# Shielded network patch cable, 10 m

## Who needs it
Installers in data halls and offices link servers, switches and patch panels at 10 Gbit/s. Their racks are dense, and cables are often dragged back out of full bundles.

## The product
A black Cat 6A S/FTP patch cable, 10 m long, with a shielded RJ45 plug at each end, wired pin for pin (T568B).

## Targets
- **Volume:** 500,000 cables a year.
- **Signal:** 100 ohm, 500 MHz. Pairs untwisted over at most 13 mm at each end. Screen unbroken from plug to plug.
- **Power over Ethernet:** 0.48 A a conductor at 57 V; at most 1.5 ohm a conductor.
- **Pull:** a latched plug holds 50 N for 60 s.
- **Life:** 750 insertions.
- **Release:** one thumb, at most 20 N, no tool.
- **Handling:** the plug must not snag when it is dragged backward through a bundle. The cable bends to a 30 mm radius.
- **Room for each end:** 13 mm wide, 18 mm high, 50 mm long.
- **Mass:** at most 450 g.
- **Environment:** indoors and dry, -20 to +60 °C, IP20, halogen-free outer covering.

## What it plugs into
RJ45 jacks to IEC 60603-7-51, with an opening of 11.9 x 6.8 mm.
- Plug 11.68 mm wide, nose 6.6 mm high.
- Eight contacts at 1.02 mm pitch, their tops 5.89 to 6.15 mm above the latch face (nominal 6.02).
- Latch 6.1 mm wide, its shoulders 5.89 mm behind the body's front. The jack's catches begin 1.6 to 1.8 mm off the latch face.
- Nothing more than 2.34 mm ahead of the body's front.

## Who makes it
We are a connector and cable-assembly firm with presses, plastics and rubber moulding, turning, soldering, welding and potting. Outside suppliers include toolmakers, die casters, platers and cable mills.

**Design reasoning**

## What the brief loads

Three cases size the plug:
- **Pull.** 50 N for 60 s runs from the jacket to the latch's shoulders. None of it may reach the wire joints.
- **Release.** The latch must sink far enough for its shoulders to pass a catch only 1.6 mm off the latch face, 750 times.
- **Dragging backward.** An RJ45 latch points to the rear, so a bare one hooks other cables.

The jack fixes the outside of the nose. Conductor resistance and mass fix the cable.

## Choices that set the layout

| Question | Option | Result |
|---|---|---|
| Conductor | AWG 28, 0.09 mm² | 0.0175 × 10 / 0.09 = 1.9 ohm: too much |
| | AWG 24, 0.22 mm² | 57 g more copper than AWG 26, about 457 g: too heavy |
| | **AWG 26, 0.14 mm²** | 1.25 ohm, 400 g |
| Wires in the plug | One row | 0.95 mm wires at 1.02 pitch; guide bores of 1.05 run into each other |
| | **Two staggered rows, 0.89 apart** | 0.30 mm of wall between bores |
| Screen joint | Solder the braid | Soldering heat beside polyethylene insulation, and the pull needs a clamp of its own |
| | **Crimp the shield's tail round braid and jacket** | One crimp carries earth and pull |
| Boot | Slip-on sleeve | Needs its own catches and leaves the crimp free to open |
| | **Moulded on** | Backs the crimp and keys into the plug, but its melt must be kept off the wires |
| Latch | Bare lever | Stands 5 mm off the shell and snags |
| | **Lever under a flexible guard** | Other cables ride over it |

The cable is a bought S/FTP type, 6 mm across, with stranded conductors and a halogen-free jacket.

## A latch that bends but also holds

The latch springs back from a block ahead of the body. It is 6.1 mm wide as far as the shoulders and 3.25 behind them. It bends mainly in two spans about 0.8 mm thick, with a thicker rib between them.

Pressed flat, its tip travels 3.9 mm, which is 0.30 rad over a 13 mm lever. Spread over about 5 mm of latch, the strain is 0.4 × 0.30 / 5 = 2.4%. Polycarbonate's usual limit for repeated bending is also about 2.4%, which leaves no margin for the peak. The force at the tip is about 2350 × 0.26 × 0.30 / (5 × 13) = 3 N.

A pull on the cord compresses the latch between shoulders and root: 50 / (6.1 × 0.8) = 10 MPa on average, with bending on top. The shoulder faces lean 8°, which points the force toward the root and lets the outer corners pass the catches.

## The guard and the thumb

The guard reaches 9 mm forward from the boot and passes the lever's end by nearly 2 mm. A ramp behind it lifts other cables over. The guard is 2.3 mm thick at the root and clears the lever by about 0.6 mm.

An arch 6.4 mm wide leaves two legs, each about 1.9 mm wide on average and 2 mm thick there, so I = 2 × 1.9 × 2³ / 12 = 2.5 mm⁴. In a 40 MPa elastomer, bending them 4.5 mm at the lever takes about 3 × 40 × 2.5 × 4.5 / 7.2³ = 3.6 N. With the latch that makes 6.5 N, or 6.5 × 16 / 5 = 21 N on the same beam for a thumb halfway to the lever's end.

## Eight wires to eight contacts

A load bar holds the wires in their two rows. Each wire then enters a passage in the housing through a 1.7 mm funnel, which catches at least (1.35 - 0.95) / 2 = 0.20 mm of offset, since funnels 1.35 mm apart meet in a ridge.

Flat blades pierce the wires with two tines each, so one press stroke makes all eight joints. Two rows need two blade lengths, 2.7 and 3.6 mm. The shanks stand alternately 1.4 mm apart along the plug, so neighbours do not face each other; this lowers crosstalk. The housing's ribs rise 0.58 mm above the blades and taper, to lead the jack's springs in.

## Pull and earth in one strip of brass

The shell is 0.2 mm brass. Its tail closes as a hexagon, 5.5 mm across flats and 4 mm long, on a cable that measures 6.2 mm with its folded braid. That squeezes the section by about 14%. The tail's neck is 2.2 mm wide at the least: 50 / (2.2 × 0.2) = 114 MPa if it carries everything, plus bending where it rises 1.05 mm to the cable, still to be worked out. Two hooks folded into a window in the housing pass the pull on, and boot material fills the rest of the window.

## Keeping the boot's melt out

The jacket's end pushes a sled onto a taper and shoulder 7.1 mm inside the housing. The sled's plate closes the way to the contacts, and the jacket covers its 4.8 mm hole. Its legs shut the load bar in its pocket.

A plain 6.2 mm cavity would leave walls of 0.7 mm. The cavity is therefore 5.6 mm high, with slots 3.6 mm wide in floor and roof for the round cable, and the walls stay at 1 mm.

## Materials and processes

| Piece | Per cable | Material | Process | What it asks |
|---|---|---|---|---|
| Housing | 2 | PC, V-0 | Injection mould with rear slide | 0.5° draft, cavity narrowing forward, latch gap open to the rear |
| Shell | 2 | Brass C260, nickel-plated | Progressive die; final folds on the plug | One thickness, inside bends of 0.3 mm or more |
| Short and long blades | 8 + 8 | Phosphor bronze, gold over nickel | Progressive die, tumbling, plating | Flat outline |
| Load bar | 2 | PA6, V-0 | Injection mould on eight core pins | Resin that fills 0.3 mm webs |
| Sled | 2 | PA6, V-0 | Injection mould | Drafted legs; bears the melt's heat |
| Boot | 2 | Halogen-free TPE, 95 Shore A | Moulded over the crimped plug | Walls of 0.6 mm or more, a slide that shuts on the shell |
| Cable | 1 | Bought | Cut and stripped | Screen left unnicked |

A million plugs a year justify a die or mould for every piece but the bought cable.

## From reel to finished end

1. Slide the shell onto the housing and fold its tabs and hooks. Set the blades part-way into their slots.
2. Strip the cable, fold the braid back and trim the foils.
3. Thread on the sled, then the load bar, and trim the wires.
4. Push the plug over them until the sled seats.
5. Drive the blades home and crimp the tail.
6. Mould the boot on. Repeat at the other end, then test.

## Check against the brief

- **Volume, 500,000 a year:** the processes suit it; the capacity of presses and moulds is to be tested.
- **Length, 10 m:** met by the cut length.
- **T568B:** met as drawn, with the same colours on pins 1 to 8 at both ends.
- **Conductor, 1.5 ohm:** 1.25 ohm at 20 °C. At 60 °C it is 1.25 × (1 + 0.0039 × 40) = 1.45 ohm, before the extra length of the twist. That may add 3.8% at most, which the mill must guarantee; to be tested. Loss at 0.48 A in all eight is 8 × 0.48² × 1.25 = 2.3 W over the whole cable.
- **Mass, 450 g:** met, 400 g, with a cable of 39 g/m.
- **Room, 13 x 18 x 50 mm:** met, 11.7 x 15.3 x 44.0 mm over guard and latch block.
- **Jack fit:** met at nominal size: 11.68 x 6.6 mm, with the block 2.3 mm ahead. That is only 0.04 mm under the limit, so the block must be shortened or held to that tolerance. The shoulders are 5.89 mm back at their inner edge and about 5.73 at the outer corner, so the lean costs up to 0.16 mm of play.
- **Contact height:** 6.02 mm nominal. The press stroke sets it; to be tested over the tolerance.
- **Untwisted length, 13 mm:** missed as drawn, with 14.9 mm untwisted from the jacket's end. The wires lie in their two rows over the last 9.3 mm, so assembly may open the pairs at most 3.7 mm behind that, and must keep the twist for 1.9 mm past the jacket; to be tested.
- **500 MHz, 100 ohm, 57 V, unbroken screen:** to be tested.
- **50 N for 60 s:** to be tested. Local stress at the end of the latch gap is estimated at 62 MPa, about the yield of polycarbonate, even with the jack's slot propping the latch. Unpropped, it would yield. The latch's root needs a larger radius or section before release.
- **Release, 20 N:** missed by estimate, 21 N with the thumb halfway along; the guard's legs must be made thinner, then tested. The shoulders should sink to 1.4 or 1.5 mm, only 0.1 to 0.2 below the lowest catch; the tolerances must be added up.
- **750 insertions:** to be tested; latch fatigue is the main doubt. The peak strain exceeds the 2.4% average, so the thin spans must be lengthened before the test.
- **No snagging:** the guard covers the lever's end; to be tested in a bundle.
- **30 mm bend:** four cable diameters is 24 mm; to be confirmed with the cable's supplier.
- **-20 to +60 °C:** to be tested.
- **IP20, halogen-free covering:** met: the contacts lie in grooves at most 0.76 mm wide, against a 12.5 mm probe, and the jacket is LSZH, the boot halogen-free TPE. Nothing seals against water.

The moulded boot also means that a damaged plug cannot be repaired.

design.py (build123d, millimetres) builds the pieces and their assembly, and ends with product, the parts list, where each made piece names the folder of its shop programs. Its other words: bodies: what moves as one, the first standing still; joins: how the copies of a body hold; flexible: thin and springy; stops: copies that meet at the end of a range; followers: pushed along until they touch; cables: drawn only; order: each copy with the way it comes from, and how far; show: about six seconds of the product at work; stands: false if it is held, hung or bolted down; mounted: what a wall, door or bench holds; set: formed after fitting; limbs: a latch, tab or flap that bends as part of its piece; carries: the load of its use; yearly: how many are made in a year; spec: the ratings, loads, sizes and flows of such a product; tools: tool points with their payload.

FILE: design.py
"""Shielded Cat 6A patch cord, 10 m: two RJ45 plugs with overmoulded boots on a coiled S/FTP cable."""
from functools import cache
from math import cos, pi, radians, sin, tan

from build123d import *


# A plug's own frame: z along the cable toward the nose, 0 at the housing's rear; the latch at -y, the contacts at +y.

# Plug face: RJ45 to IEC 60603-7-51
PLUG_W, NOSE_H, PITCH, CONTACT_H, GROOVE_W = 11.68, 6.6, 1.02, 6.02, 0.56
LATCH_W, LEVER_W, SHOULDER_BACK = 6.1, 3.25, 5.89
KEY_AHEAD, KEY_H, SHOULDER_H = 2.3, 1.35, 2.7  # heights are off the shell
PLUG_L, PLUG_H = 21.2, 8
FLOOR, ROOF = -PLUG_H / 2, PLUG_H / 2
NOSE_TOP = FLOOR + NOSE_H

# Shell
SHEET, BEND_R, BAND_L, SEAM = 0.2, 0.3, 3, 0.04
BEND_OUT, BEND_ARC = BEND_R + SHEET, pi / 2 * (BEND_R + SHEET / 2)
TAB_Z, TAB_L, TAB_REACH = 10.2, 1.8, 1.1
TAB_FLAT = TAB_REACH - BEND_OUT + BEND_ARC
SEAM_X, DOVETAIL_L, DOVETAIL_W = -4.9, 0.7, (1, 1.4)  # the dovetail that shuts the band
HOOK_X, HOOK_W, HOOK_DOWN = 3.1, 2.4, 0.6  # two hooks of the band are folded into the window, and pass a pull on to the housing
HOOK_FLAT = HOOK_DOWN + BEND_ARC
FERRULE_AF, FERRULE_R, FERRULE_Z = 5.5, 0.8, (-6.5, -2.5)  # the shell's tail is crimped round braid and jacket as a hexagon
TAIL_W, JOGGLE, WING_ANGLE = (2.2, 7), 30, 60  # the neck flares toward the shell
JOGGLE_H = ROOF - SHEET - FERRULE_AF / 2
FERRULE_SIDE = (FERRULE_AF - 2 * FERRULE_R) * tan(pi / 6)
WING_ARC = radians(WING_ANGLE) * (FERRULE_R + SHEET / 2)
WING_X, WING_L = 1.5 * FERRULE_SIDE + WING_ARC, 1.5 * FERRULE_SIDE + WING_ARC - SEAM / 2  # the open wings, before and after their bend
OPEN_Z = [z - JOGGLE_H * tan(radians(JOGGLE / 2)) for z in FERRULE_Z]

# Housing
DRAFT, PARTING = 0.5, -2
BODY_W = PLUG_W - 2 * SHEET
LIP_Z, CHIN_Z = PLUG_L - 0.6, PLUG_L - 2.2  # the shell ends at the lip on the sides, and at the chin on the latch face
NOTCH_W, NOTCH_DEPTH = 1.4, 0.6  # in the chin, on both sides of the latch
STEP_Z, RAMP_L, NOSE_R = 7.7, 1, 1.2
GROOVE_L, GROOVE_DEPTH, GROOVE_MOUTH = 6, 0.4, 0.76  # the depth is that behind the blades; the ribs taper, to lead the jack's springs in
WINDOW_W, WINDOW_END = 8.7, 7.1
RECESS_W, RECESS_Z, RECESS_DEPTH = 8.5, (11.7, 14.6), (0.3, 0.8)
CAVITY_H, CABLE_SLOT, THROAT_TOP, LEAD_IN, WALL_LEAN = 5.6, 3.6, (2.4, 1.6), 0.25, 4  # slots in floor and roof let the round cable in

# Latch: it bends in two thin spans, one on each side of a rib that leads the melt
SHOULDER_Z, SHOULDER_LEAN = PLUG_L - SHOULDER_BACK, 8  # the shoulders lean, so that they clear the catch and a pull runs straight to the root
KNEE_Z, KNEE_R, KEY_R, TIP_Z, TIP_H = 20.6, 3, 0.4, 7.2, 5
ROOT_Z, ROOT_R, ROOT_BLEND_R = 22.3, 0.3, 1.5  # the end of the gap under the latch
UNDERSIDE = ((0.55, 21.6), (0.55, 19.2), (1.2, 18.5), (1.2, 16.7), (1.5, SHOULDER_Z), (3.9, TIP_Z))  # height and z

# Load bar, sled and wire passages
BAR_W, BAR_H, BAR_L, BAR_R, BAR_Z, BAR_PLAY, BAR_KEY = 8.8, 3, 2.8, 0.3, 13.9, 0.1, 0.6  # one corner is cut, so that it fits one way only
ROW_Y, ROW_GAP, BAR_BORE, BAR_MOUTH = -0.8, 0.89, 1.05, 1.15
BORE, FUNNEL_D, FUNNEL_ANGLE = 1.1, 1.7, 20
SLED_T, SLED_H, SLED_BORE, LEG_W, LEG_AT = 1.2, 6.4, 4.8, 1.1, (3.75, 0.8)
PINS = [((3.5 - k) * PITCH, ROW_Y + (-1) ** k * ROW_GAP / 2) for k in range(8)]  # pins 1 to 8; odd pins in the upper row

# Contact blades: a rail that the jack's spring rides on, and a barbed shank with two tines
BLADE_T, BLADE_L, BLADE_R, BLADE_Z, RAIL_H = 0.35, 3.4, 0.3, 19, 0.5
BLADE_TOP = FLOOR + CONTACT_H
SHANK_L, SLOT_W = 1.2, 0.32  # the shank is a press fit in its slot
SHANK_Z = (19.5, 18.1)  # the short and the long blades' shanks are staggered, which lessens crosstalk
TINE_L, TINE_PAST, TINE_TIP, TINE_GAP = 0.8, 0.3, 0.1, 0.3
BARB, BARB_DOWN, BARB_L = 0.1, 0.8, 0.4  # the barbs bite into both ends of the slot

# Boot
BOOT_DRAFT = 1
COLLAR_L, COLLAR_END_W, EDGE_R, RIDGE_R = 8, 11, 0.5, 2
GUARD_Y, GUARD_SLOPE, GUARD_PEAK, GUARD_TIP_R, GUARD_ROOT_R = -9.5, 11, 12, 2.1, 1.5
GUARD_ROOT_T, GUARD_PEAK_T = 2.3, 0.7
ARCH_W, ARCH_H, ARCH_R = 6.4, 4.3, 3
DISH_R, DISH_DEPTH, DISH_Z = 6, 0.8, -3.6
LABEL_W, LABEL_L, LABEL_Z, LABEL_DEPTH = 8.2, 3.4, -3.9, 0.3
NECK_W, NECK_H, NECK_R = (9.6, 7.8), 7.2, 2.5
RIBS, RIB_PITCH, RIB_T, END_RIB_T, RIB_W, RIB_TAPER, RIB_R = 4, 3, 1.1, 1.6, 10.8, 0.5, 0.6
BOOT_L = COLLAR_L + RIBS * RIB_PITCH + END_RIB_T - RIB_T

# Cable
CABLE_D = 6
JACKET_END, BRAID_T, BRAID_START, FLARE = WINDOW_END - SLED_T, 0.1, -8, 25
CORE_D, CORE_END, FAN_END = 0.95, 20.8, 11.5
LAY, LAY_R, LAY_START = (2, 1, 6, 3, 4, 5, 7, 8), 1.9, 265  # the pins' cores, pair by pair round the cable

PLUG_X, PLUG_Z, PLUG_ROLL, PLUG_BEYOND = 11.2, (6.3, 10.9), 31, 49
COIL_R, COIL_PITCH, COIL_ABREAST = 70.5, 6, 3
COIL_TURNS, COIL_SIDE, COIL_SLIP = 19, 7, 48
COIL_EYE, COIL_OUT = COIL_R - CABLE_D / 2, COIL_R + (COIL_ABREAST - 1) * COIL_PITCH + CABLE_D / 2
PLUG_Y = COIL_SLIP + COIL_OUT + PLUG_BEYOND
ENDS = [Location((-PLUG_X, PLUG_Y, PLUG_Z[0]), (-90, 0, PLUG_ROLL)), Location((PLUG_X, PLUG_Y, PLUG_Z[1]), (-90, 0, PLUG_ROLL + 180))]

LOW = (Align.CENTER, Align.MIN)


def slope(angle):
    return tan(radians(angle))


def level(y):
    """A plane at height y: sketched in x and z, it extrudes toward the latch."""
    return Plane.XZ.offset(-y)


def both_sides(side):
    """The corners of a symmetric outline, from those of its +x side."""
    return side + [(-x, *rest) for x, *rest in side[::-1]]


def round_corners(outline, corners):
    """Rounds the corners (x, y, radius) of the sketch in hand."""
    for x, y, radius in corners:
        if radius:
            fillet(outline.vertices().sort_by_distance((x, y))[0], radius)


def guard_y(z):
    """The guard's outer face."""
    return GUARD_Y - z * slope(GUARD_SLOPE)


def guard_under(z):
    return guard_y(z) + GUARD_ROOT_T + (GUARD_PEAK_T - GUARD_ROOT_T) * z / GUARD_PEAK


def shank_z(wire_y):
    return SHANK_Z[wire_y < ROW_Y]


def body_section(width, low, high):
    """The housing's outline across the cable: widest at the mould's parting, with corners that fit the shell's bends."""
    with BuildSketch() as outline:
        Polygon(*both_sides([(width / 2 - abs(y - PARTING) * slope(DRAFT), y) for y in (low, PARTING, high)]), align=None)
        rows = outline.vertices().group_by(Axis.Y)
        fillet(rows[0] + rows[-1], BEND_R)
    return outline.sketch


def hexagon(grow):
    """The inside of the crimped ferrule, made larger by grow."""
    with BuildSketch() as outline:
        RegularPolygon(FERRULE_AF / 2 + grow, 6, major_radius=False)
        fillet(outline.vertices(), FERRULE_R + grow)
    return outline.sketch


def keyed_outline(grow, low, high):
    """The load bar's outline with its cut corner, made larger by grow, between two heights; above the bar the sides lean in."""
    side, top, cut = BAR_W / 2 + grow, ROW_Y + BAR_H / 2 + grow, ROW_Y - BAR_H / 2 + BAR_KEY - grow * slope(45 / 2)
    upper = [(side, top), (side - (high - top) * slope(WALL_LEAN), high)] if high > top else [(side, high)]
    return Polygon((side, low), *both_sides(upper), (-side, cut), (cut - low - side, low), align=None)


def latch_gap():
    """The room between body and latch: it runs on into the key block, and ends in a radius."""
    top, end = FLOOR + SHEET, ROOT_Z - ROOT_R
    under = [(FLOOR - h, z) for h, z in UNDERSIDE]
    with BuildPart() as gap:
        with BuildSketch(Plane.YZ) as side:
            Polygon((top, 0), (top, end), (top - 2 * ROOT_R, end), *under, (under[-1][0], 0), align=None)
            round_corners(side, [(*under[0], ROOT_BLEND_R), (*under[2], ROOT_BLEND_R)])
            with Locations((top - ROOT_R, end)):
                Circle(ROOT_R)
        extrude(amount=LATCH_W / 2, both=True)
    return gap.part


@cache
def plug_cavity():
    """The room for jacket, sled, wires and load bar, which narrows toward the nose."""
    low, high, end = ROW_Y - (BAR_H + BAR_PLAY) / 2, ROW_Y + (BAR_H + BAR_PLAY) / 2, BAR_Z + BAR_L
    seat, eased = CAVITY_H / 2 - WINDOW_END * slope(DRAFT), low - (end - RECESS_Z[0]) * slope(DRAFT)
    grow = BAR_PLAY / 2 + end * slope(DRAFT)
    with BuildPart() as cavity:
        with BuildSketch(Plane.YZ):
            Polygon((-CAVITY_H / 2, 0), (CAVITY_H / 2, 0), (seat, WINDOW_END), (THROAT_TOP[0], WINDOW_END), (THROAT_TOP[1], STEP_Z + RAMP_L),
                    (high, RECESS_Z[0]), (high, end), (low, end), (eased, RECESS_Z[0]), (-seat, WINDOW_END), align=None)
        extrude(amount=PLUG_W / 2, both=True)
        with BuildSketch():
            keyed_outline(grow, FLOOR, ROOF)
        extrude(amount=end, taper=DRAFT, mode=Mode.INTERSECT)
        # Lead-in at the mouth, and the cable's slots
        with BuildSketch():
            keyed_outline(grow + LEAD_IN, -CAVITY_H / 2 - LEAD_IN, CAVITY_H / 2 + LEAD_IN)
        extrude(amount=2 * LEAD_IN, taper=45)
        with BuildSketch():
            Rectangle(CABLE_SLOT, PLUG_H + 2 * SHEET)
        extrude(amount=WINDOW_END, taper=DRAFT)
        # The wires' passages, each behind a funnel
        with BuildSketch(Plane.XY.offset(end)):
            with Locations(*PINS):
                Circle(BORE / 2)
        extrude(amount=CORE_END - end)
        with Locations(*[(x, y, end) for x, y in PINS]):
            Cone(FUNNEL_D / 2, BORE / 2, (FUNNEL_D - BORE) / 2 / slope(FUNNEL_ANGLE), align=(Align.CENTER, *LOW))
    return cavity.part


def plug_window():
    """The opening in the roof that keys the boot; its rear edge is rounded for the shell's hooks."""
    with BuildPart() as window:
        with BuildSketch(Plane.YZ):
            with Locations((0, BAND_L)):
                Rectangle(ROOF, WINDOW_END - BAND_L, align=Align.MIN)
            RectangleRounded(PLUG_H - 2 * SHEET, 2 * (BAND_L + BEND_R), BEND_R, mode=Mode.SUBTRACT)
        extrude(amount=WINDOW_W / 2, both=True)
    return window.part


@cache
def make_housing():
    """The plug's body with its latch."""
    with BuildPart() as housing:
        # Rear end, which fills the band so that no melt passes; body under the shell; lip and chin, which stand flush with the shell
        with BuildSketch():
            RectangleRounded(BODY_W, PLUG_H - 2 * SHEET, BEND_R)
        extrude(amount=BAND_L)
        for width, low, high, start, end in ((BODY_W, FLOOR + SHEET, ROOF, BAND_L, LIP_Z), (PLUG_W, FLOOR, NOSE_TOP, LIP_Z, PLUG_L)):
            with BuildSketch(Plane.XY.offset(start)):
                add(body_section(width, low, high))
            extrude(amount=end - start)
        with BuildSketch(Plane.XY.offset(CHIN_Z)):
            add(body_section(PLUG_W, FLOOR, NOSE_TOP))
            split(bisect_by=level(PARTING))
        extrude(amount=LIP_Z - CHIN_Z)
        # Step down to the nose, its rounded front edge, and the recess behind the comb
        with BuildSketch(Plane.YZ) as side:
            Polygon((FLOOR, 0), (ROOF, 0), (ROOF, STEP_Z), (NOSE_TOP, STEP_Z + RAMP_L), (NOSE_TOP, PLUG_L - (NOSE_TOP - PARTING) * slope(DRAFT)),
                    (PARTING, PLUG_L), (FLOOR, PLUG_L), align=None)
            round_corners(side, [(NOSE_TOP, PLUG_L, NOSE_R)])
        extrude(amount=PLUG_W, both=True, mode=Mode.INTERSECT)
        with BuildSketch(Plane.YZ):
            Polygon(*[(NOSE_TOP - depth, z) for depth, z in zip(RECESS_DEPTH, RECESS_Z)], *[(ROOF, z) for z in RECESS_Z[::-1]], align=None)
        extrude(amount=RECESS_W / 2, both=True, mode=Mode.SUBTRACT)
        # Notches for the shell's tabs, and in the chin
        with BuildSketch(Plane.XY.offset(TAB_Z)):
            with Locations((-PLUG_W / 2, NOSE_TOP), (PLUG_W / 2, NOSE_TOP)):
                Rectangle(2 * TAB_REACH, 2 * BEND_OUT)
            add(body_section(BODY_W, FLOOR + SHEET, NOSE_TOP - SHEET), mode=Mode.SUBTRACT)
        extrude(amount=TAB_L / 2, both=True, mode=Mode.SUBTRACT)
        with BuildSketch(Plane.XY.offset(CHIN_Z)):
            with Locations((0, FLOOR)), GridLocations(LATCH_W + NOTCH_W, 0, 2, 1):
                Rectangle(NOTCH_W, NOTCH_DEPTH, align=LOW)
        extrude(amount=PLUG_L - CHIN_Z, mode=Mode.SUBTRACT)
        # Key block ahead of the body, and the latch that springs back from it round the gap; it is narrower behind its shoulders
        front = PLUG_L + KEY_AHEAD
        with BuildSketch(Plane.YZ) as latch:
            corners = [(0, PLUG_L + PARTING * slope(DRAFT), 0), (PARTING, PLUG_L, KEY_R), (PARTING, front, 0), (FLOOR - KEY_H, front, KEY_R),
                       (FLOOR - KEY_H, KNEE_Z, KNEE_R), (FLOOR - SHOULDER_H, SHOULDER_Z, 0), (FLOOR - TIP_H, TIP_Z, 0), (FLOOR, TIP_Z, 0)]
            Polygon(*[corner[:2] for corner in corners], align=None)
            round_corners(latch, corners)
        extrude(amount=LATCH_W / 2, both=True)
        add(latch_gap(), mode=Mode.SUBTRACT)
        with BuildSketch(Plane.YZ.offset(LEVER_W / 2), Plane.YZ.offset(-LEVER_W / 2 - LATCH_W)):
            shoulder = [(FLOOR - h, SHOULDER_Z + (h - UNDERSIDE[-2][0]) * slope(SHOULDER_LEAN)) for h in (0, TIP_H)]
            Polygon((FLOOR, 0), *shoulder, (FLOOR - TIP_H, 0), align=None)
        extrude(amount=LATCH_W, mode=Mode.SUBTRACT)
        add(plug_cavity(), mode=Mode.SUBTRACT)
        add(plug_window(), mode=Mode.SUBTRACT)
        # Comb: grooves for the jack's springs, which narrow to seats below the rails' tops and are open round their front corners, and slots down to the wires
        groove = [(GROOVE_MOUTH / 2, NOSE_TOP), (GROOVE_W / 2, NOSE_TOP - GROOVE_DEPTH)]
        seat = [(GROOVE_W / 2, BLADE_TOP - RAIL_H / 3), (BLADE_T / 2, BLADE_TOP - BLADE_R), (BLADE_T / 2, BLADE_TOP - RAIL_H)]
        for start, floor in ((PLUG_L - GROOVE_L, []), (BLADE_Z - BLADE_L / 2, seat), (BLADE_Z + BLADE_L / 2 - BLADE_R, [(GROOVE_W / 2, BLADE_TOP - RAIL_H)])):
            with BuildSketch(Plane.XY.offset(start)):
                with GridLocations(PITCH, 0, len(PINS), 1):
                    Polygon(*both_sides((groove + floor)[::-1]), align=None)
            extrude(amount=PLUG_L - start, mode=Mode.SUBTRACT)
        with Locations(*[(x, y, shank_z(y)) for x, y in PINS]):
            Box(SLOT_W, PLUG_H, SHANK_L, align=(*LOW, Align.CENTER), mode=Mode.SUBTRACT)
    return housing.part


def blade_corners(wire_y):
    """Corners (x, y, radius) of a flat blade with its top at y = 0, whose tines pierce the wire at wire_y."""
    tip, edge, end = wire_y - TINE_PAST - BLADE_TOP, SHANK_L / 2, BLADE_L / 2
    point = (edge + TINE_GAP / 2) / 2
    side = [(edge, -RAIL_H, 0), (edge, -BARB_DOWN, 0), (edge + BARB, -BARB_DOWN, 0), (edge, -BARB_DOWN - BARB_L, 0), (edge, tip + TINE_L, 0),
            (point + TINE_TIP / 2, tip, 0), (point - TINE_TIP / 2, tip, 0), (TINE_GAP / 2, tip + TINE_L, TINE_GAP / 2)]
    shank = [(shank_z(wire_y) - BLADE_Z + x, y, radius) for x, y, radius in both_sides(side)[::-1]]
    return shank + both_sides([(end, -RAIL_H, 0), (end, 0, BLADE_R)])


@cache
def flat_blade(wire_y):
    corners = blade_corners(wire_y)
    with BuildPart() as blade:
        with BuildSketch() as outline:
            Polygon(*[corner[:2] for corner in corners], align=None)
            round_corners(outline, corners)
        extrude(amount=BLADE_T)
    return blade.part


def make_short_blade():
    return flat_blade(PINS[0][1])


def make_long_blade():
    return flat_blade(PINS[1][1])


def blade_place(x):
    return Location((x + BLADE_T / 2, BLADE_TOP, BLADE_Z), (0, -90, 0))


def make_load_bar():
    with BuildPart() as bar:
        with BuildSketch() as outline:
            keyed_outline(0, ROW_Y - BAR_H / 2, ROW_Y + BAR_H / 2)
            fillet(outline.vertices(), BAR_R)
        extrude(amount=BAR_L)
        with Locations(*[Location((x, y, 0), (180, 0, 0)) for x, y in PINS]):
            CounterSinkHole(BAR_BORE / 2, BAR_MOUTH / 2, counter_sink_angle=2 * FUNNEL_ANGLE)
    return bar.part


@cache
def make_sled():
    """A plate that the jacket's end pushes onto its taper seat, where it shuts the boot's melt off from the wires; its legs push the load bar home."""
    with BuildPart() as sled:
        with BuildSketch(Plane.XY.offset(JACKET_END)):
            Rectangle(PLUG_W, SLED_H)
            Circle(SLED_BORE / 2, mode=Mode.SUBTRACT)
        extrude(amount=SLED_T)
        add(plug_cavity(), mode=Mode.INTERSECT)
        with BuildSketch(Plane.XY.offset(WINDOW_END)):
            with Locations(*[(way * LEG_AT[0], ROW_Y - way * LEG_AT[1]) for way in (1, -1)]):
                Rectangle(LEG_W, LEG_W)
        extrude(amount=BAR_Z - BAR_PLAY - WINDOW_END, taper=DRAFT)
    return sled.part


def band_seam():
    """The line on which the band's two ends meet, as x and z."""
    side = [(SEAM_X, BAND_L), (SEAM_X, DOVETAIL_W[0] / 2), (SEAM_X + DOVETAIL_L, DOVETAIL_W[1] / 2)]
    return [(x, BAND_L / 2 + z) for x, z in side] + [(x, BAND_L / 2 - z) for x, z in side[::-1]]

@cache
def make_shell(crimped=True):
    """The shield; its tabs and hooks stand straight until it is on the housing, and its tail lies open until the cable is in."""
    with BuildPart() as shell:
        # Channel round the latch face and both sides, and the band across the contact face
        with BuildSketch():
            RectangleRounded(PLUG_W, PLUG_H, BEND_OUT)
            offset(amount=-SHEET, mode=Mode.SUBTRACT)
        extrude(amount=LIP_Z)
        with BuildSketch(Plane.YZ):
            Polygon((FLOOR, 0), (ROOF, 0), (ROOF, BAND_L), (ROOF - BEND_OUT, BAND_L), (ROOF - BEND_OUT, STEP_Z), (NOSE_TOP - BEND_OUT, STEP_Z + RAMP_L),
                    (NOSE_TOP - BEND_OUT, LIP_Z), (PARTING, LIP_Z), (PARTING, CHIN_Z), (FLOOR, CHIN_Z), align=None)
        extrude(amount=PLUG_W, both=True, mode=Mode.INTERSECT)
        with BuildSketch(level(ROOF)):
            with BuildLine():
                Polyline(*band_seam())
                offset(amount=SEAM / 2, kind=Kind.INTERSECTION)
            make_face()
        extrude(amount=SHEET, mode=Mode.SUBTRACT)
        # Tabs
        with BuildSketch(Plane.XY.offset(TAB_Z)):
            if crimped:
                with Locations((0, FLOOR + NOSE_H / 2)):
                    RectangleRounded(PLUG_W, NOSE_H, BEND_OUT)
                offset(amount=-SHEET, mode=Mode.SUBTRACT)
            with Locations((0, NOSE_TOP - BEND_OUT)), GridLocations(PLUG_W - SHEET, 0, 2, 1):
                if crimped:
                    Rectangle(2 * TAB_REACH - SHEET, BEND_OUT, align=LOW, mode=Mode.INTERSECT)
                else:
                    Rectangle(SHEET, TAB_FLAT, align=LOW)
        extrude(amount=TAB_L / 2, both=True)
        # Hooks
        for x in (-HOOK_X, HOOK_X):
            with BuildSketch(Plane.YZ.offset(x)):
                if crimped:
                    RectangleRounded(PLUG_H, 2 * (BAND_L + BEND_OUT), BEND_OUT)
                    offset(amount=-SHEET, mode=Mode.SUBTRACT)
                with Locations((ROOF, BAND_L)):
                    size, mode = ((BEND_OUT + HOOK_DOWN, BEND_OUT), Mode.INTERSECT) if crimped else ((SHEET, HOOK_FLAT), Mode.ADD)
                    Rectangle(*size, align=(Align.MAX, Align.MIN), mode=mode)
            extrude(amount=HOOK_W / 2, both=True)
        # Tail: the crimp lifts it to the cable and closes its wings
        rise, (back, front) = (JOGGLE_H, FERRULE_Z) if crimped else (0, OPEN_Z)
        y, run = FLOOR + SHEET / 2, rise / slope(JOGGLE)
        with BuildPart():
            with BuildSketch(Plane.YZ):
                with BuildLine():
                    if crimped:
                        FilletPolyline((y, 0), (y, (front + run) / 2), (y + rise, (front - run) / 2), (y + rise, front), radius=FERRULE_R)
                    else:
                        Line((y, 0), (y, front))
                trace(line_width=SHEET)
            extrude(amount=PLUG_W, both=True)
            with BuildSketch(level(0)):
                Polygon(*both_sides([(TAIL_W[0] / 2, front), (TAIL_W[1] / 2, 0)]), align=None)
            extrude(amount=PLUG_H, mode=Mode.INTERSECT)
        with BuildSketch(Plane.XY.offset(back)):
            if crimped:
                add(hexagon(SHEET))
                add(hexagon(0), mode=Mode.SUBTRACT)
                Rectangle(SEAM, PLUG_H, align=LOW, mode=Mode.SUBTRACT)
            else:
                with BuildLine():
                    Line((0, y), (WING_X, y))
                    wing = JernArc((WING_X, y), (1, 0), FERRULE_R + SHEET / 2, WING_ANGLE)
                    PolarLine(wing @ 1, WING_L, WING_ANGLE)
                    mirror(about=Plane.YZ)
                trace(line_width=SHEET)
        extrude(amount=front - back)
    return shell.part


@cache
def crimped_end(cover, start):
    """The jacket from start to its end, with a cover of that thickness, and the waist that the ferrule presses into it."""
    with BuildPart() as end:
        for z, away in ((start, FERRULE_Z[0] - start), (FERRULE_Z[0], 0), (FERRULE_Z[1], 0), (JACKET_END, JACKET_END - FERRULE_Z[1])):
            with BuildSketch(Plane.XY.offset(z)):
                add(hexagon(cover - BRAID_T + away * slope(FLARE)))
        loft(ruled=True)
        Cylinder(CABLE_D / 2 + cover, -4 * start, mode=Mode.INTERSECT)
    return end.part


def make_cable_end():
    """The jacket where it lies in boot and plug."""
    return crimped_end(0, -BOOT_L)


def make_braid():
    """The cable's braid, folded back over the jacket."""
    with BuildPart() as braid:
        add(crimped_end(BRAID_T, BRAID_START))
        add(make_cable_end(), mode=Mode.SUBTRACT)
    return braid.part


def make_core(pin):
    """An insulated wire from the jacket's end to its passage, pierced by its blade."""
    x, y = PINS[pin - 1]
    angle = radians(LAY_START + 360 / len(LAY) * LAY.index(pin))
    with BuildPart() as core:
        for centre in ((LAY_R * cos(angle), LAY_R * sin(angle), WINDOW_END), (x, y, FAN_END)):
            with BuildSketch(Plane(centre)):
                Circle(CORE_D / 2)
        loft()
        extrude(core.faces().sort_by(Axis.Z)[0], SLED_T)
        extrude(core.faces().sort_by(Axis.Z)[-1], CORE_END - FAN_END)
        add(blade_place(x) * flat_blade(y), mode=Mode.SUBTRACT)
    return core.part


def guard_arch():
    """The opening in the guard, from the shell outward."""
    with BuildPart() as arch:
        with BuildSketch(level(FLOOR)) as outline:
            Rectangle(ARCH_W, ARCH_H, align=LOW)
            fillet(outline.vertices().group_by(Axis.Y)[-1], ARCH_R)
        extrude(amount=PLUG_H)
    return arch.part


def make_boot():
    with BuildPart() as boot:
        # Collar, ramp and guard: the side profile, cut to the outline from above, with its long edges rounded
        with BuildSketch(Plane.YZ) as side:
            Polygon((ROOF, -BOOT_L), (ROOF, 0), (guard_under(0), 0), (guard_under(GUARD_PEAK), GUARD_PEAK), (guard_y(GUARD_PEAK), GUARD_PEAK),
                    (GUARD_Y, 0), (FLOOR, -COLLAR_L), (FLOOR, -BOOT_L), align=None)
            round_corners(side, [(guard_under(0), 0, GUARD_ROOT_R), (GUARD_Y, 0, RIDGE_R)])
        extrude(amount=PLUG_W, both=True)
        with BuildSketch(level(0)) as plan:
            Polygon((-COLLAR_END_W / 2, -COLLAR_L), (COLLAR_END_W / 2, -COLLAR_L), (PLUG_W / 2, 0), (0, GUARD_PEAK), (-PLUG_W / 2, 0), align=None)
            fillet(plan.vertices().sort_by(Axis.Y)[-1], GUARD_TIP_R)
            fillet(plan.vertices().group_by(Axis.Y)[1], RIDGE_R)
        extrude(amount=PLUG_W, both=True, taper=BOOT_DRAFT, mode=Mode.INTERSECT)
        broad = boot.faces().filter_by(lambda face: face.normal_at().Y < -0.5) + [boot.faces().sort_by(Axis.Y)[-1]]
        fillet(broad.edges().filter_by(Axis.X, reverse=True), EDGE_R)
        # Arch in the guard, thumb dish, label recess
        add(guard_arch(), mode=Mode.SUBTRACT)
        ramp = Vector(0, GUARD_Y - FLOOR, COLLAR_L)
        outward = ramp.normalized().rotate(Axis.X, 90)
        with Locations(Vector(0, GUARD_Y, 0) + ramp * (DISH_Z / COLLAR_L) + outward * (DISH_R - DISH_DEPTH)):
            Sphere(DISH_R, mode=Mode.SUBTRACT)
        with Locations((0, ROOF, LABEL_Z)):
            Box(LABEL_W, 2 * LABEL_DEPTH, LABEL_L, mode=Mode.SUBTRACT)
        # Ribbed tail; its neck begins inside the collar and ends inside the last rib
        for width, z in zip(NECK_W, (RIB_T - COLLAR_L, RIB_T - BOOT_L)):
            with BuildSketch(Plane.XY.offset(z)):
                RectangleRounded(width, NECK_H, NECK_R)
        loft()
        for k in range(RIBS):
            with BuildPart() as rib:
                with BuildSketch(level(0)):
                    with Locations((0, RIB_T - COLLAR_L - (k + 1) * RIB_PITCH)):
                        Rectangle(RIB_W - k * RIB_TAPER, END_RIB_T if k == RIBS - 1 else RIB_T, align=(Align.CENTER, Align.MAX))
                extrude(amount=ROOF, both=True, taper=BOOT_DRAFT)
                fillet(rib.faces().filter_by(Axis.Y).edges().filter_by(Axis.Z), RIB_R)
        # The melt runs into the plug as far as the sled, and fills the window
        with BuildPart():
            add(plug_cavity())
            add(plug_window())
            Box(PLUG_W, PLUG_H, 2 * WINDOW_END, mode=Mode.INTERSECT)
            add(make_sled(), mode=Mode.SUBTRACT)
            Cylinder(SLED_BORE / 2, 2 * WINDOW_END, mode=Mode.SUBTRACT)
        for inside in (make_shell(), crimped_end(BRAID_T, BRAID_START), make_cable_end()):
            add(inside, mode=Mode.SUBTRACT)
    return boot.part


def half_circle(start, end, y, way):
    """Points and directions along a half circle between two places (x, z) at y, which bulges along y by way."""
    start, end, bulge = Vector(start[0], y, start[1]), Vector(end[0], y, end[1]), Vector(0, way, 0)
    middle, spoke = (start + end) / 2, (start - end) / 2
    angles = [k * pi / 4 for k in range(5)]
    return [(middle + spoke * cos(a) + bulge * spoke.length * sin(a), bulge * cos(a) - spoke.normalized() * sin(a)) for a in angles]


def cable_run():
    """The cable from the right boot to the left: flat spirals, layer on layer, that wind out and in by turns."""
    low, turns = CABLE_D / 2, []
    for k in range(COIL_TURNS):
        layer, place = divmod(k, COIL_ABREAST)
        turns.append((COIL_R + COIL_PITCH * (COIL_ABREAST - 1 - place if layer % 2 else place), low + layer * COIL_PITCH))
    lead = [(COIL_EYE - CABLE_D, low), (COIL_OUT, low), (COIL_SLIP + COIL_EYE, low + COIL_PITCH), (COIL_SLIP + COIL_OUT, low + COIL_PITCH)]
    run = [((PLUG_X, y, z), (0, -1, 0)) for y, z in [(PLUG_Y - BOOT_L, PLUG_Z[1]), *lead[::-1]]] + half_circle((PLUG_X, low), turns[0], 0, -1)
    for (r, z), (next_r, next_z) in zip(turns, turns[1:]):
        crossing = 0 if next_z == z else COIL_PITCH if r > COIL_R else -COIL_PITCH  # a turn that changes its layer passes clear of the others
        run += half_circle((r, z), (-r, z), COIL_SLIP if z == low else 0, 1) + half_circle((-r, z), (next_r, next_z), -COIL_SIDE - crossing, -1)
    r, z = turns[-1]
    run += half_circle((r, z), (-r, z), 0, 1)[:-1] + half_circle((-r, z), (-PLUG_X, z), 0, -1)
    return run + [((-PLUG_X, y, z), (0, 1, 0)) for y, z in [*lead, (PLUG_Y - BOOT_L, PLUG_Z[0])]]


if __name__ == "__main__":
    housing, shell, boot, sled, load_bar = make_housing(), make_shell(), make_boot(), make_sled(), make_load_bar()
    short_blade, long_blade = make_short_blade(), make_long_blade()
    cable_end, braid, cores = make_cable_end(), make_braid(), {pin: make_core(pin) for pin in LAY}
    assembly = Compound(children=[
        *[end * housing for end in ENDS],  # Housing
        *[end * shell for end in ENDS],  # Shell
        *[end * boot for end in ENDS],  # Boot
        *[end * sled for end in ENDS],  # Sled
        *[end * Location((0, 0, BAR_Z)) * load_bar for end in ENDS],  # Load bar
        *[end * blade_place(x) * short_blade for end in ENDS for x, _ in PINS[0::2]],  # Short blade
        *[end * blade_place(x) * long_blade for end in ENDS for x, _ in PINS[1::2]],  # Long blade
        *[end * cable_end for end in ENDS],  # Cable end
        *[end * braid for end in ENDS],  # Braid
        *[end * cores[1] for end in ENDS],  # White-orange core
        *[end * cores[2] for end in ENDS],  # Orange core
        *[end * cores[3] for end in ENDS],  # White-green core
        *[end * cores[4] for end in ENDS],  # Blue core
        *[end * cores[5] for end in ENDS],  # White-blue core
        *[end * cores[6] for end in ENDS],  # Green core
        *[end * cores[7] for end in ENDS],  # White-brown core
        *[end * cores[8] for end in ENDS],  # Brown core
    ])


def spot(n, *point):
    """A point of plug n, in the product."""
    return list((ENDS[n - 1] * Location(point)).position)


def heading(n, *direction):
    """A direction of plug n, in the product."""
    return list(Vector(spot(n, *direction)) - ENDS[n - 1].position)


CABLE, BLACK = "S/FTP cable 4 x 2 x AWG 26/7, 6 mm, LSZH, 10 m", "#10181f rubber"
CORES = {"White-orange core": "white", "Orange core": "orange", "White-green core": "white", "Blue core": "blue",
         "White-blue core": "white", "Green core": "green", "White-brown core": "white", "Brown core": "brown"}  # pins 1 to 8, T568B
SIDES = {1: "left", 2: "right"}
BLADES = {n: [f"{kind} blade-{4 * (n - 1) + k}" for kind in ("Short", "Long") for k in (1, 2, 3, 4)] for n in SIDES}
GUARD_PRESS, GUARD_BEND_Z = 37, 1  # the thumb bends the guard, and the guard the latch, until the latch lies on the shell
LATCH_PRESS, LATCH_BEND = 17, (0, FLOOR - (KEY_H + UNDERSIDE[0][0]) / 2, 20)

product = {
    "name": "Shielded Cat 6A patch cable, 10 m",
    "yearly": 500000,
    "pieces": {
        "Housing": {"folder": "housing", "material": "PC V0", "finish": "#d2bc3c plastic"},  # the yellow is translucent
        "Shell": {"folder": "shell", "material": "brass C260", "finish": "nickel", "set": True},
        "Boot": {"folder": "boot", "material": "TPE", "finish": BLACK},  # halogen-free, 95 Shore A (40 MPa), so that the guard drives the latch
        "Sled": {"folder": "sled", "material": "PA6 V0", "finish": "white plastic"},
        "Load bar": {"folder": "load_bar", "material": "PA6 V0", "finish": "white plastic"},
        "Short blade": {"folder": "short_blade", "material": "phosphor bronze", "finish": "gold"},
        "Long blade": {"folder": "long_blade", "material": "phosphor bronze", "finish": "gold"},
        "Cable end": {"bought": CABLE, "material": "TPE", "finish": BLACK},
        "Braid": {"bought": CABLE, "material": "copper", "finish": "tin", "flexible": True},
        **{core: {"bought": CABLE, "material": "copper", "finish": f"{colour} plastic", "flexible": True} for core, colour in CORES.items()},
    },
    "bodies": {"cord": ["Housing-1", "Housing-2"]},  # the cable is limp, and each plug moves by itself
    "cables": [{"d": CABLE_D, "finish": BLACK, "through": [["cord", list(at), list(way)] for at, way in cable_run()]}],
    "joins": [join for n in SIDES for join in (
        [f"Shell-{n}", f"Housing-{n}", "crimp"],  # two tabs folded into notches, and two hooks into the window
        [f"Shell-{n}", f"Cable end-{n}", "crimp"],  # the ferrule grips the cable over its folded braid, and so bonds the screen
        *[[blade, f"Housing-{n}", "press"] for blade in BLADES[n]],  # barbed; the same stroke pierces the core, which has no join
        *[[f"Boot-{n}", f"{inside}-{n}", "overmould"] for inside in ("Cable end", "Braid", "Sled", "Housing", "Shell")])],
    "limbs": [limb for n, side in SIDES.items() for limb in (
        {"name": f"{side} guard", "of": f"Boot-{n}", "box": [[-PLUG_W / 2, guard_y(GUARD_PEAK), GUARD_BEND_Z], [PLUG_W / 2, FLOOR - KEY_H, GUARD_PEAK]],
         "at": spot(n, 0, (guard_y(GUARD_BEND_Z) + guard_under(GUARD_BEND_Z)) / 2, GUARD_BEND_Z), "axis": heading(n, -1, 0, 0), "range": [0, GUARD_PRESS]},
        {"name": f"{side} latch", "of": f"Housing-{n}", "box": [[-LATCH_W, GUARD_Y, 0], [LATCH_W, FLOOR - SHEET / 2, LATCH_BEND[2]]],
         "at": spot(n, *LATCH_BEND), "axis": heading(n, 1, 0, 0), "range": [0, LATCH_PRESS]})],
    "followers": [{"joint": f"{side} latch", "between": [f"{side} latch", f"{side} guard"], "toward": -1} for side in SIDES.values()],
    "stops": [{"joint": f"{side} latch", "at": LATCH_PRESS, "between": [f"{side} latch", f"Shell-{n}"]} for n, side in SIDES.items()],
    "order": [
        {"put": [f"{name}-{n}" for name in ("Cable end", "Braid", *CORES) for n in SIDES]},
        *[step for n, side in SIDES.items() for step in (
            {"put": [f"Sled-{n}"], "from": [0, 1, 0], "travel": 20},
            {"put": [f"Load bar-{n}"], "from": [0, 1, 0], "travel": 10},
            {"group": f"{side} plug", "steps": [{"put": [f"Housing-{n}"]}, {"put": [f"Shell-{n}"], "from": [0, -1, 0], "travel": 25}]},
            {"put": [f"@{side} plug"], "from": [0, 1, 0], "travel": 30},
            # The blades come part-inserted with the plug, and the crimp drives them the last 0.9
            {"put": BLADES[n], "from": heading(n, 0, 1, 0), "travel": 5},
            # The boot comes as melt, through the gate of the mould that holds the crimped plug
            {"put": [f"Boot-{n}"], "from": heading(n, 1, 0, 0), "travel": 13})]],
    "show": [{"move": {f"{side} guard": angle for side in SIDES.values()}, "seconds": 1.5} for angle in (GUARD_PRESS, 0, GUARD_PRESS, 0)],
    "stands": False, "mounted": ["Housing-1", "Housing-2"],
    # The pull lasts 60 s and goes into the latch's shoulders, while the jack steadies body and latch
    "carries": [{"on": ["Cable end-1"], "newtons": 50, "way": [0, -1, 0]}],
    "spec": {"mates": [["Housing-1", "RJ45 plug"], ["Housing-2", "RJ45 plug"]],
             "swap": {"pull": [0, -1, 0], "grip": "Boot-1", "release": "left latch", "tools": False},
             "amps": {"Short blade-1": 0.48, "Long blade-1": 0.48},  # power over Ethernet; every blade carries as much
             "celsius": [-20, 60], "ip": 20, "grams": 400},  # all but 11 g of it are the cable's
}
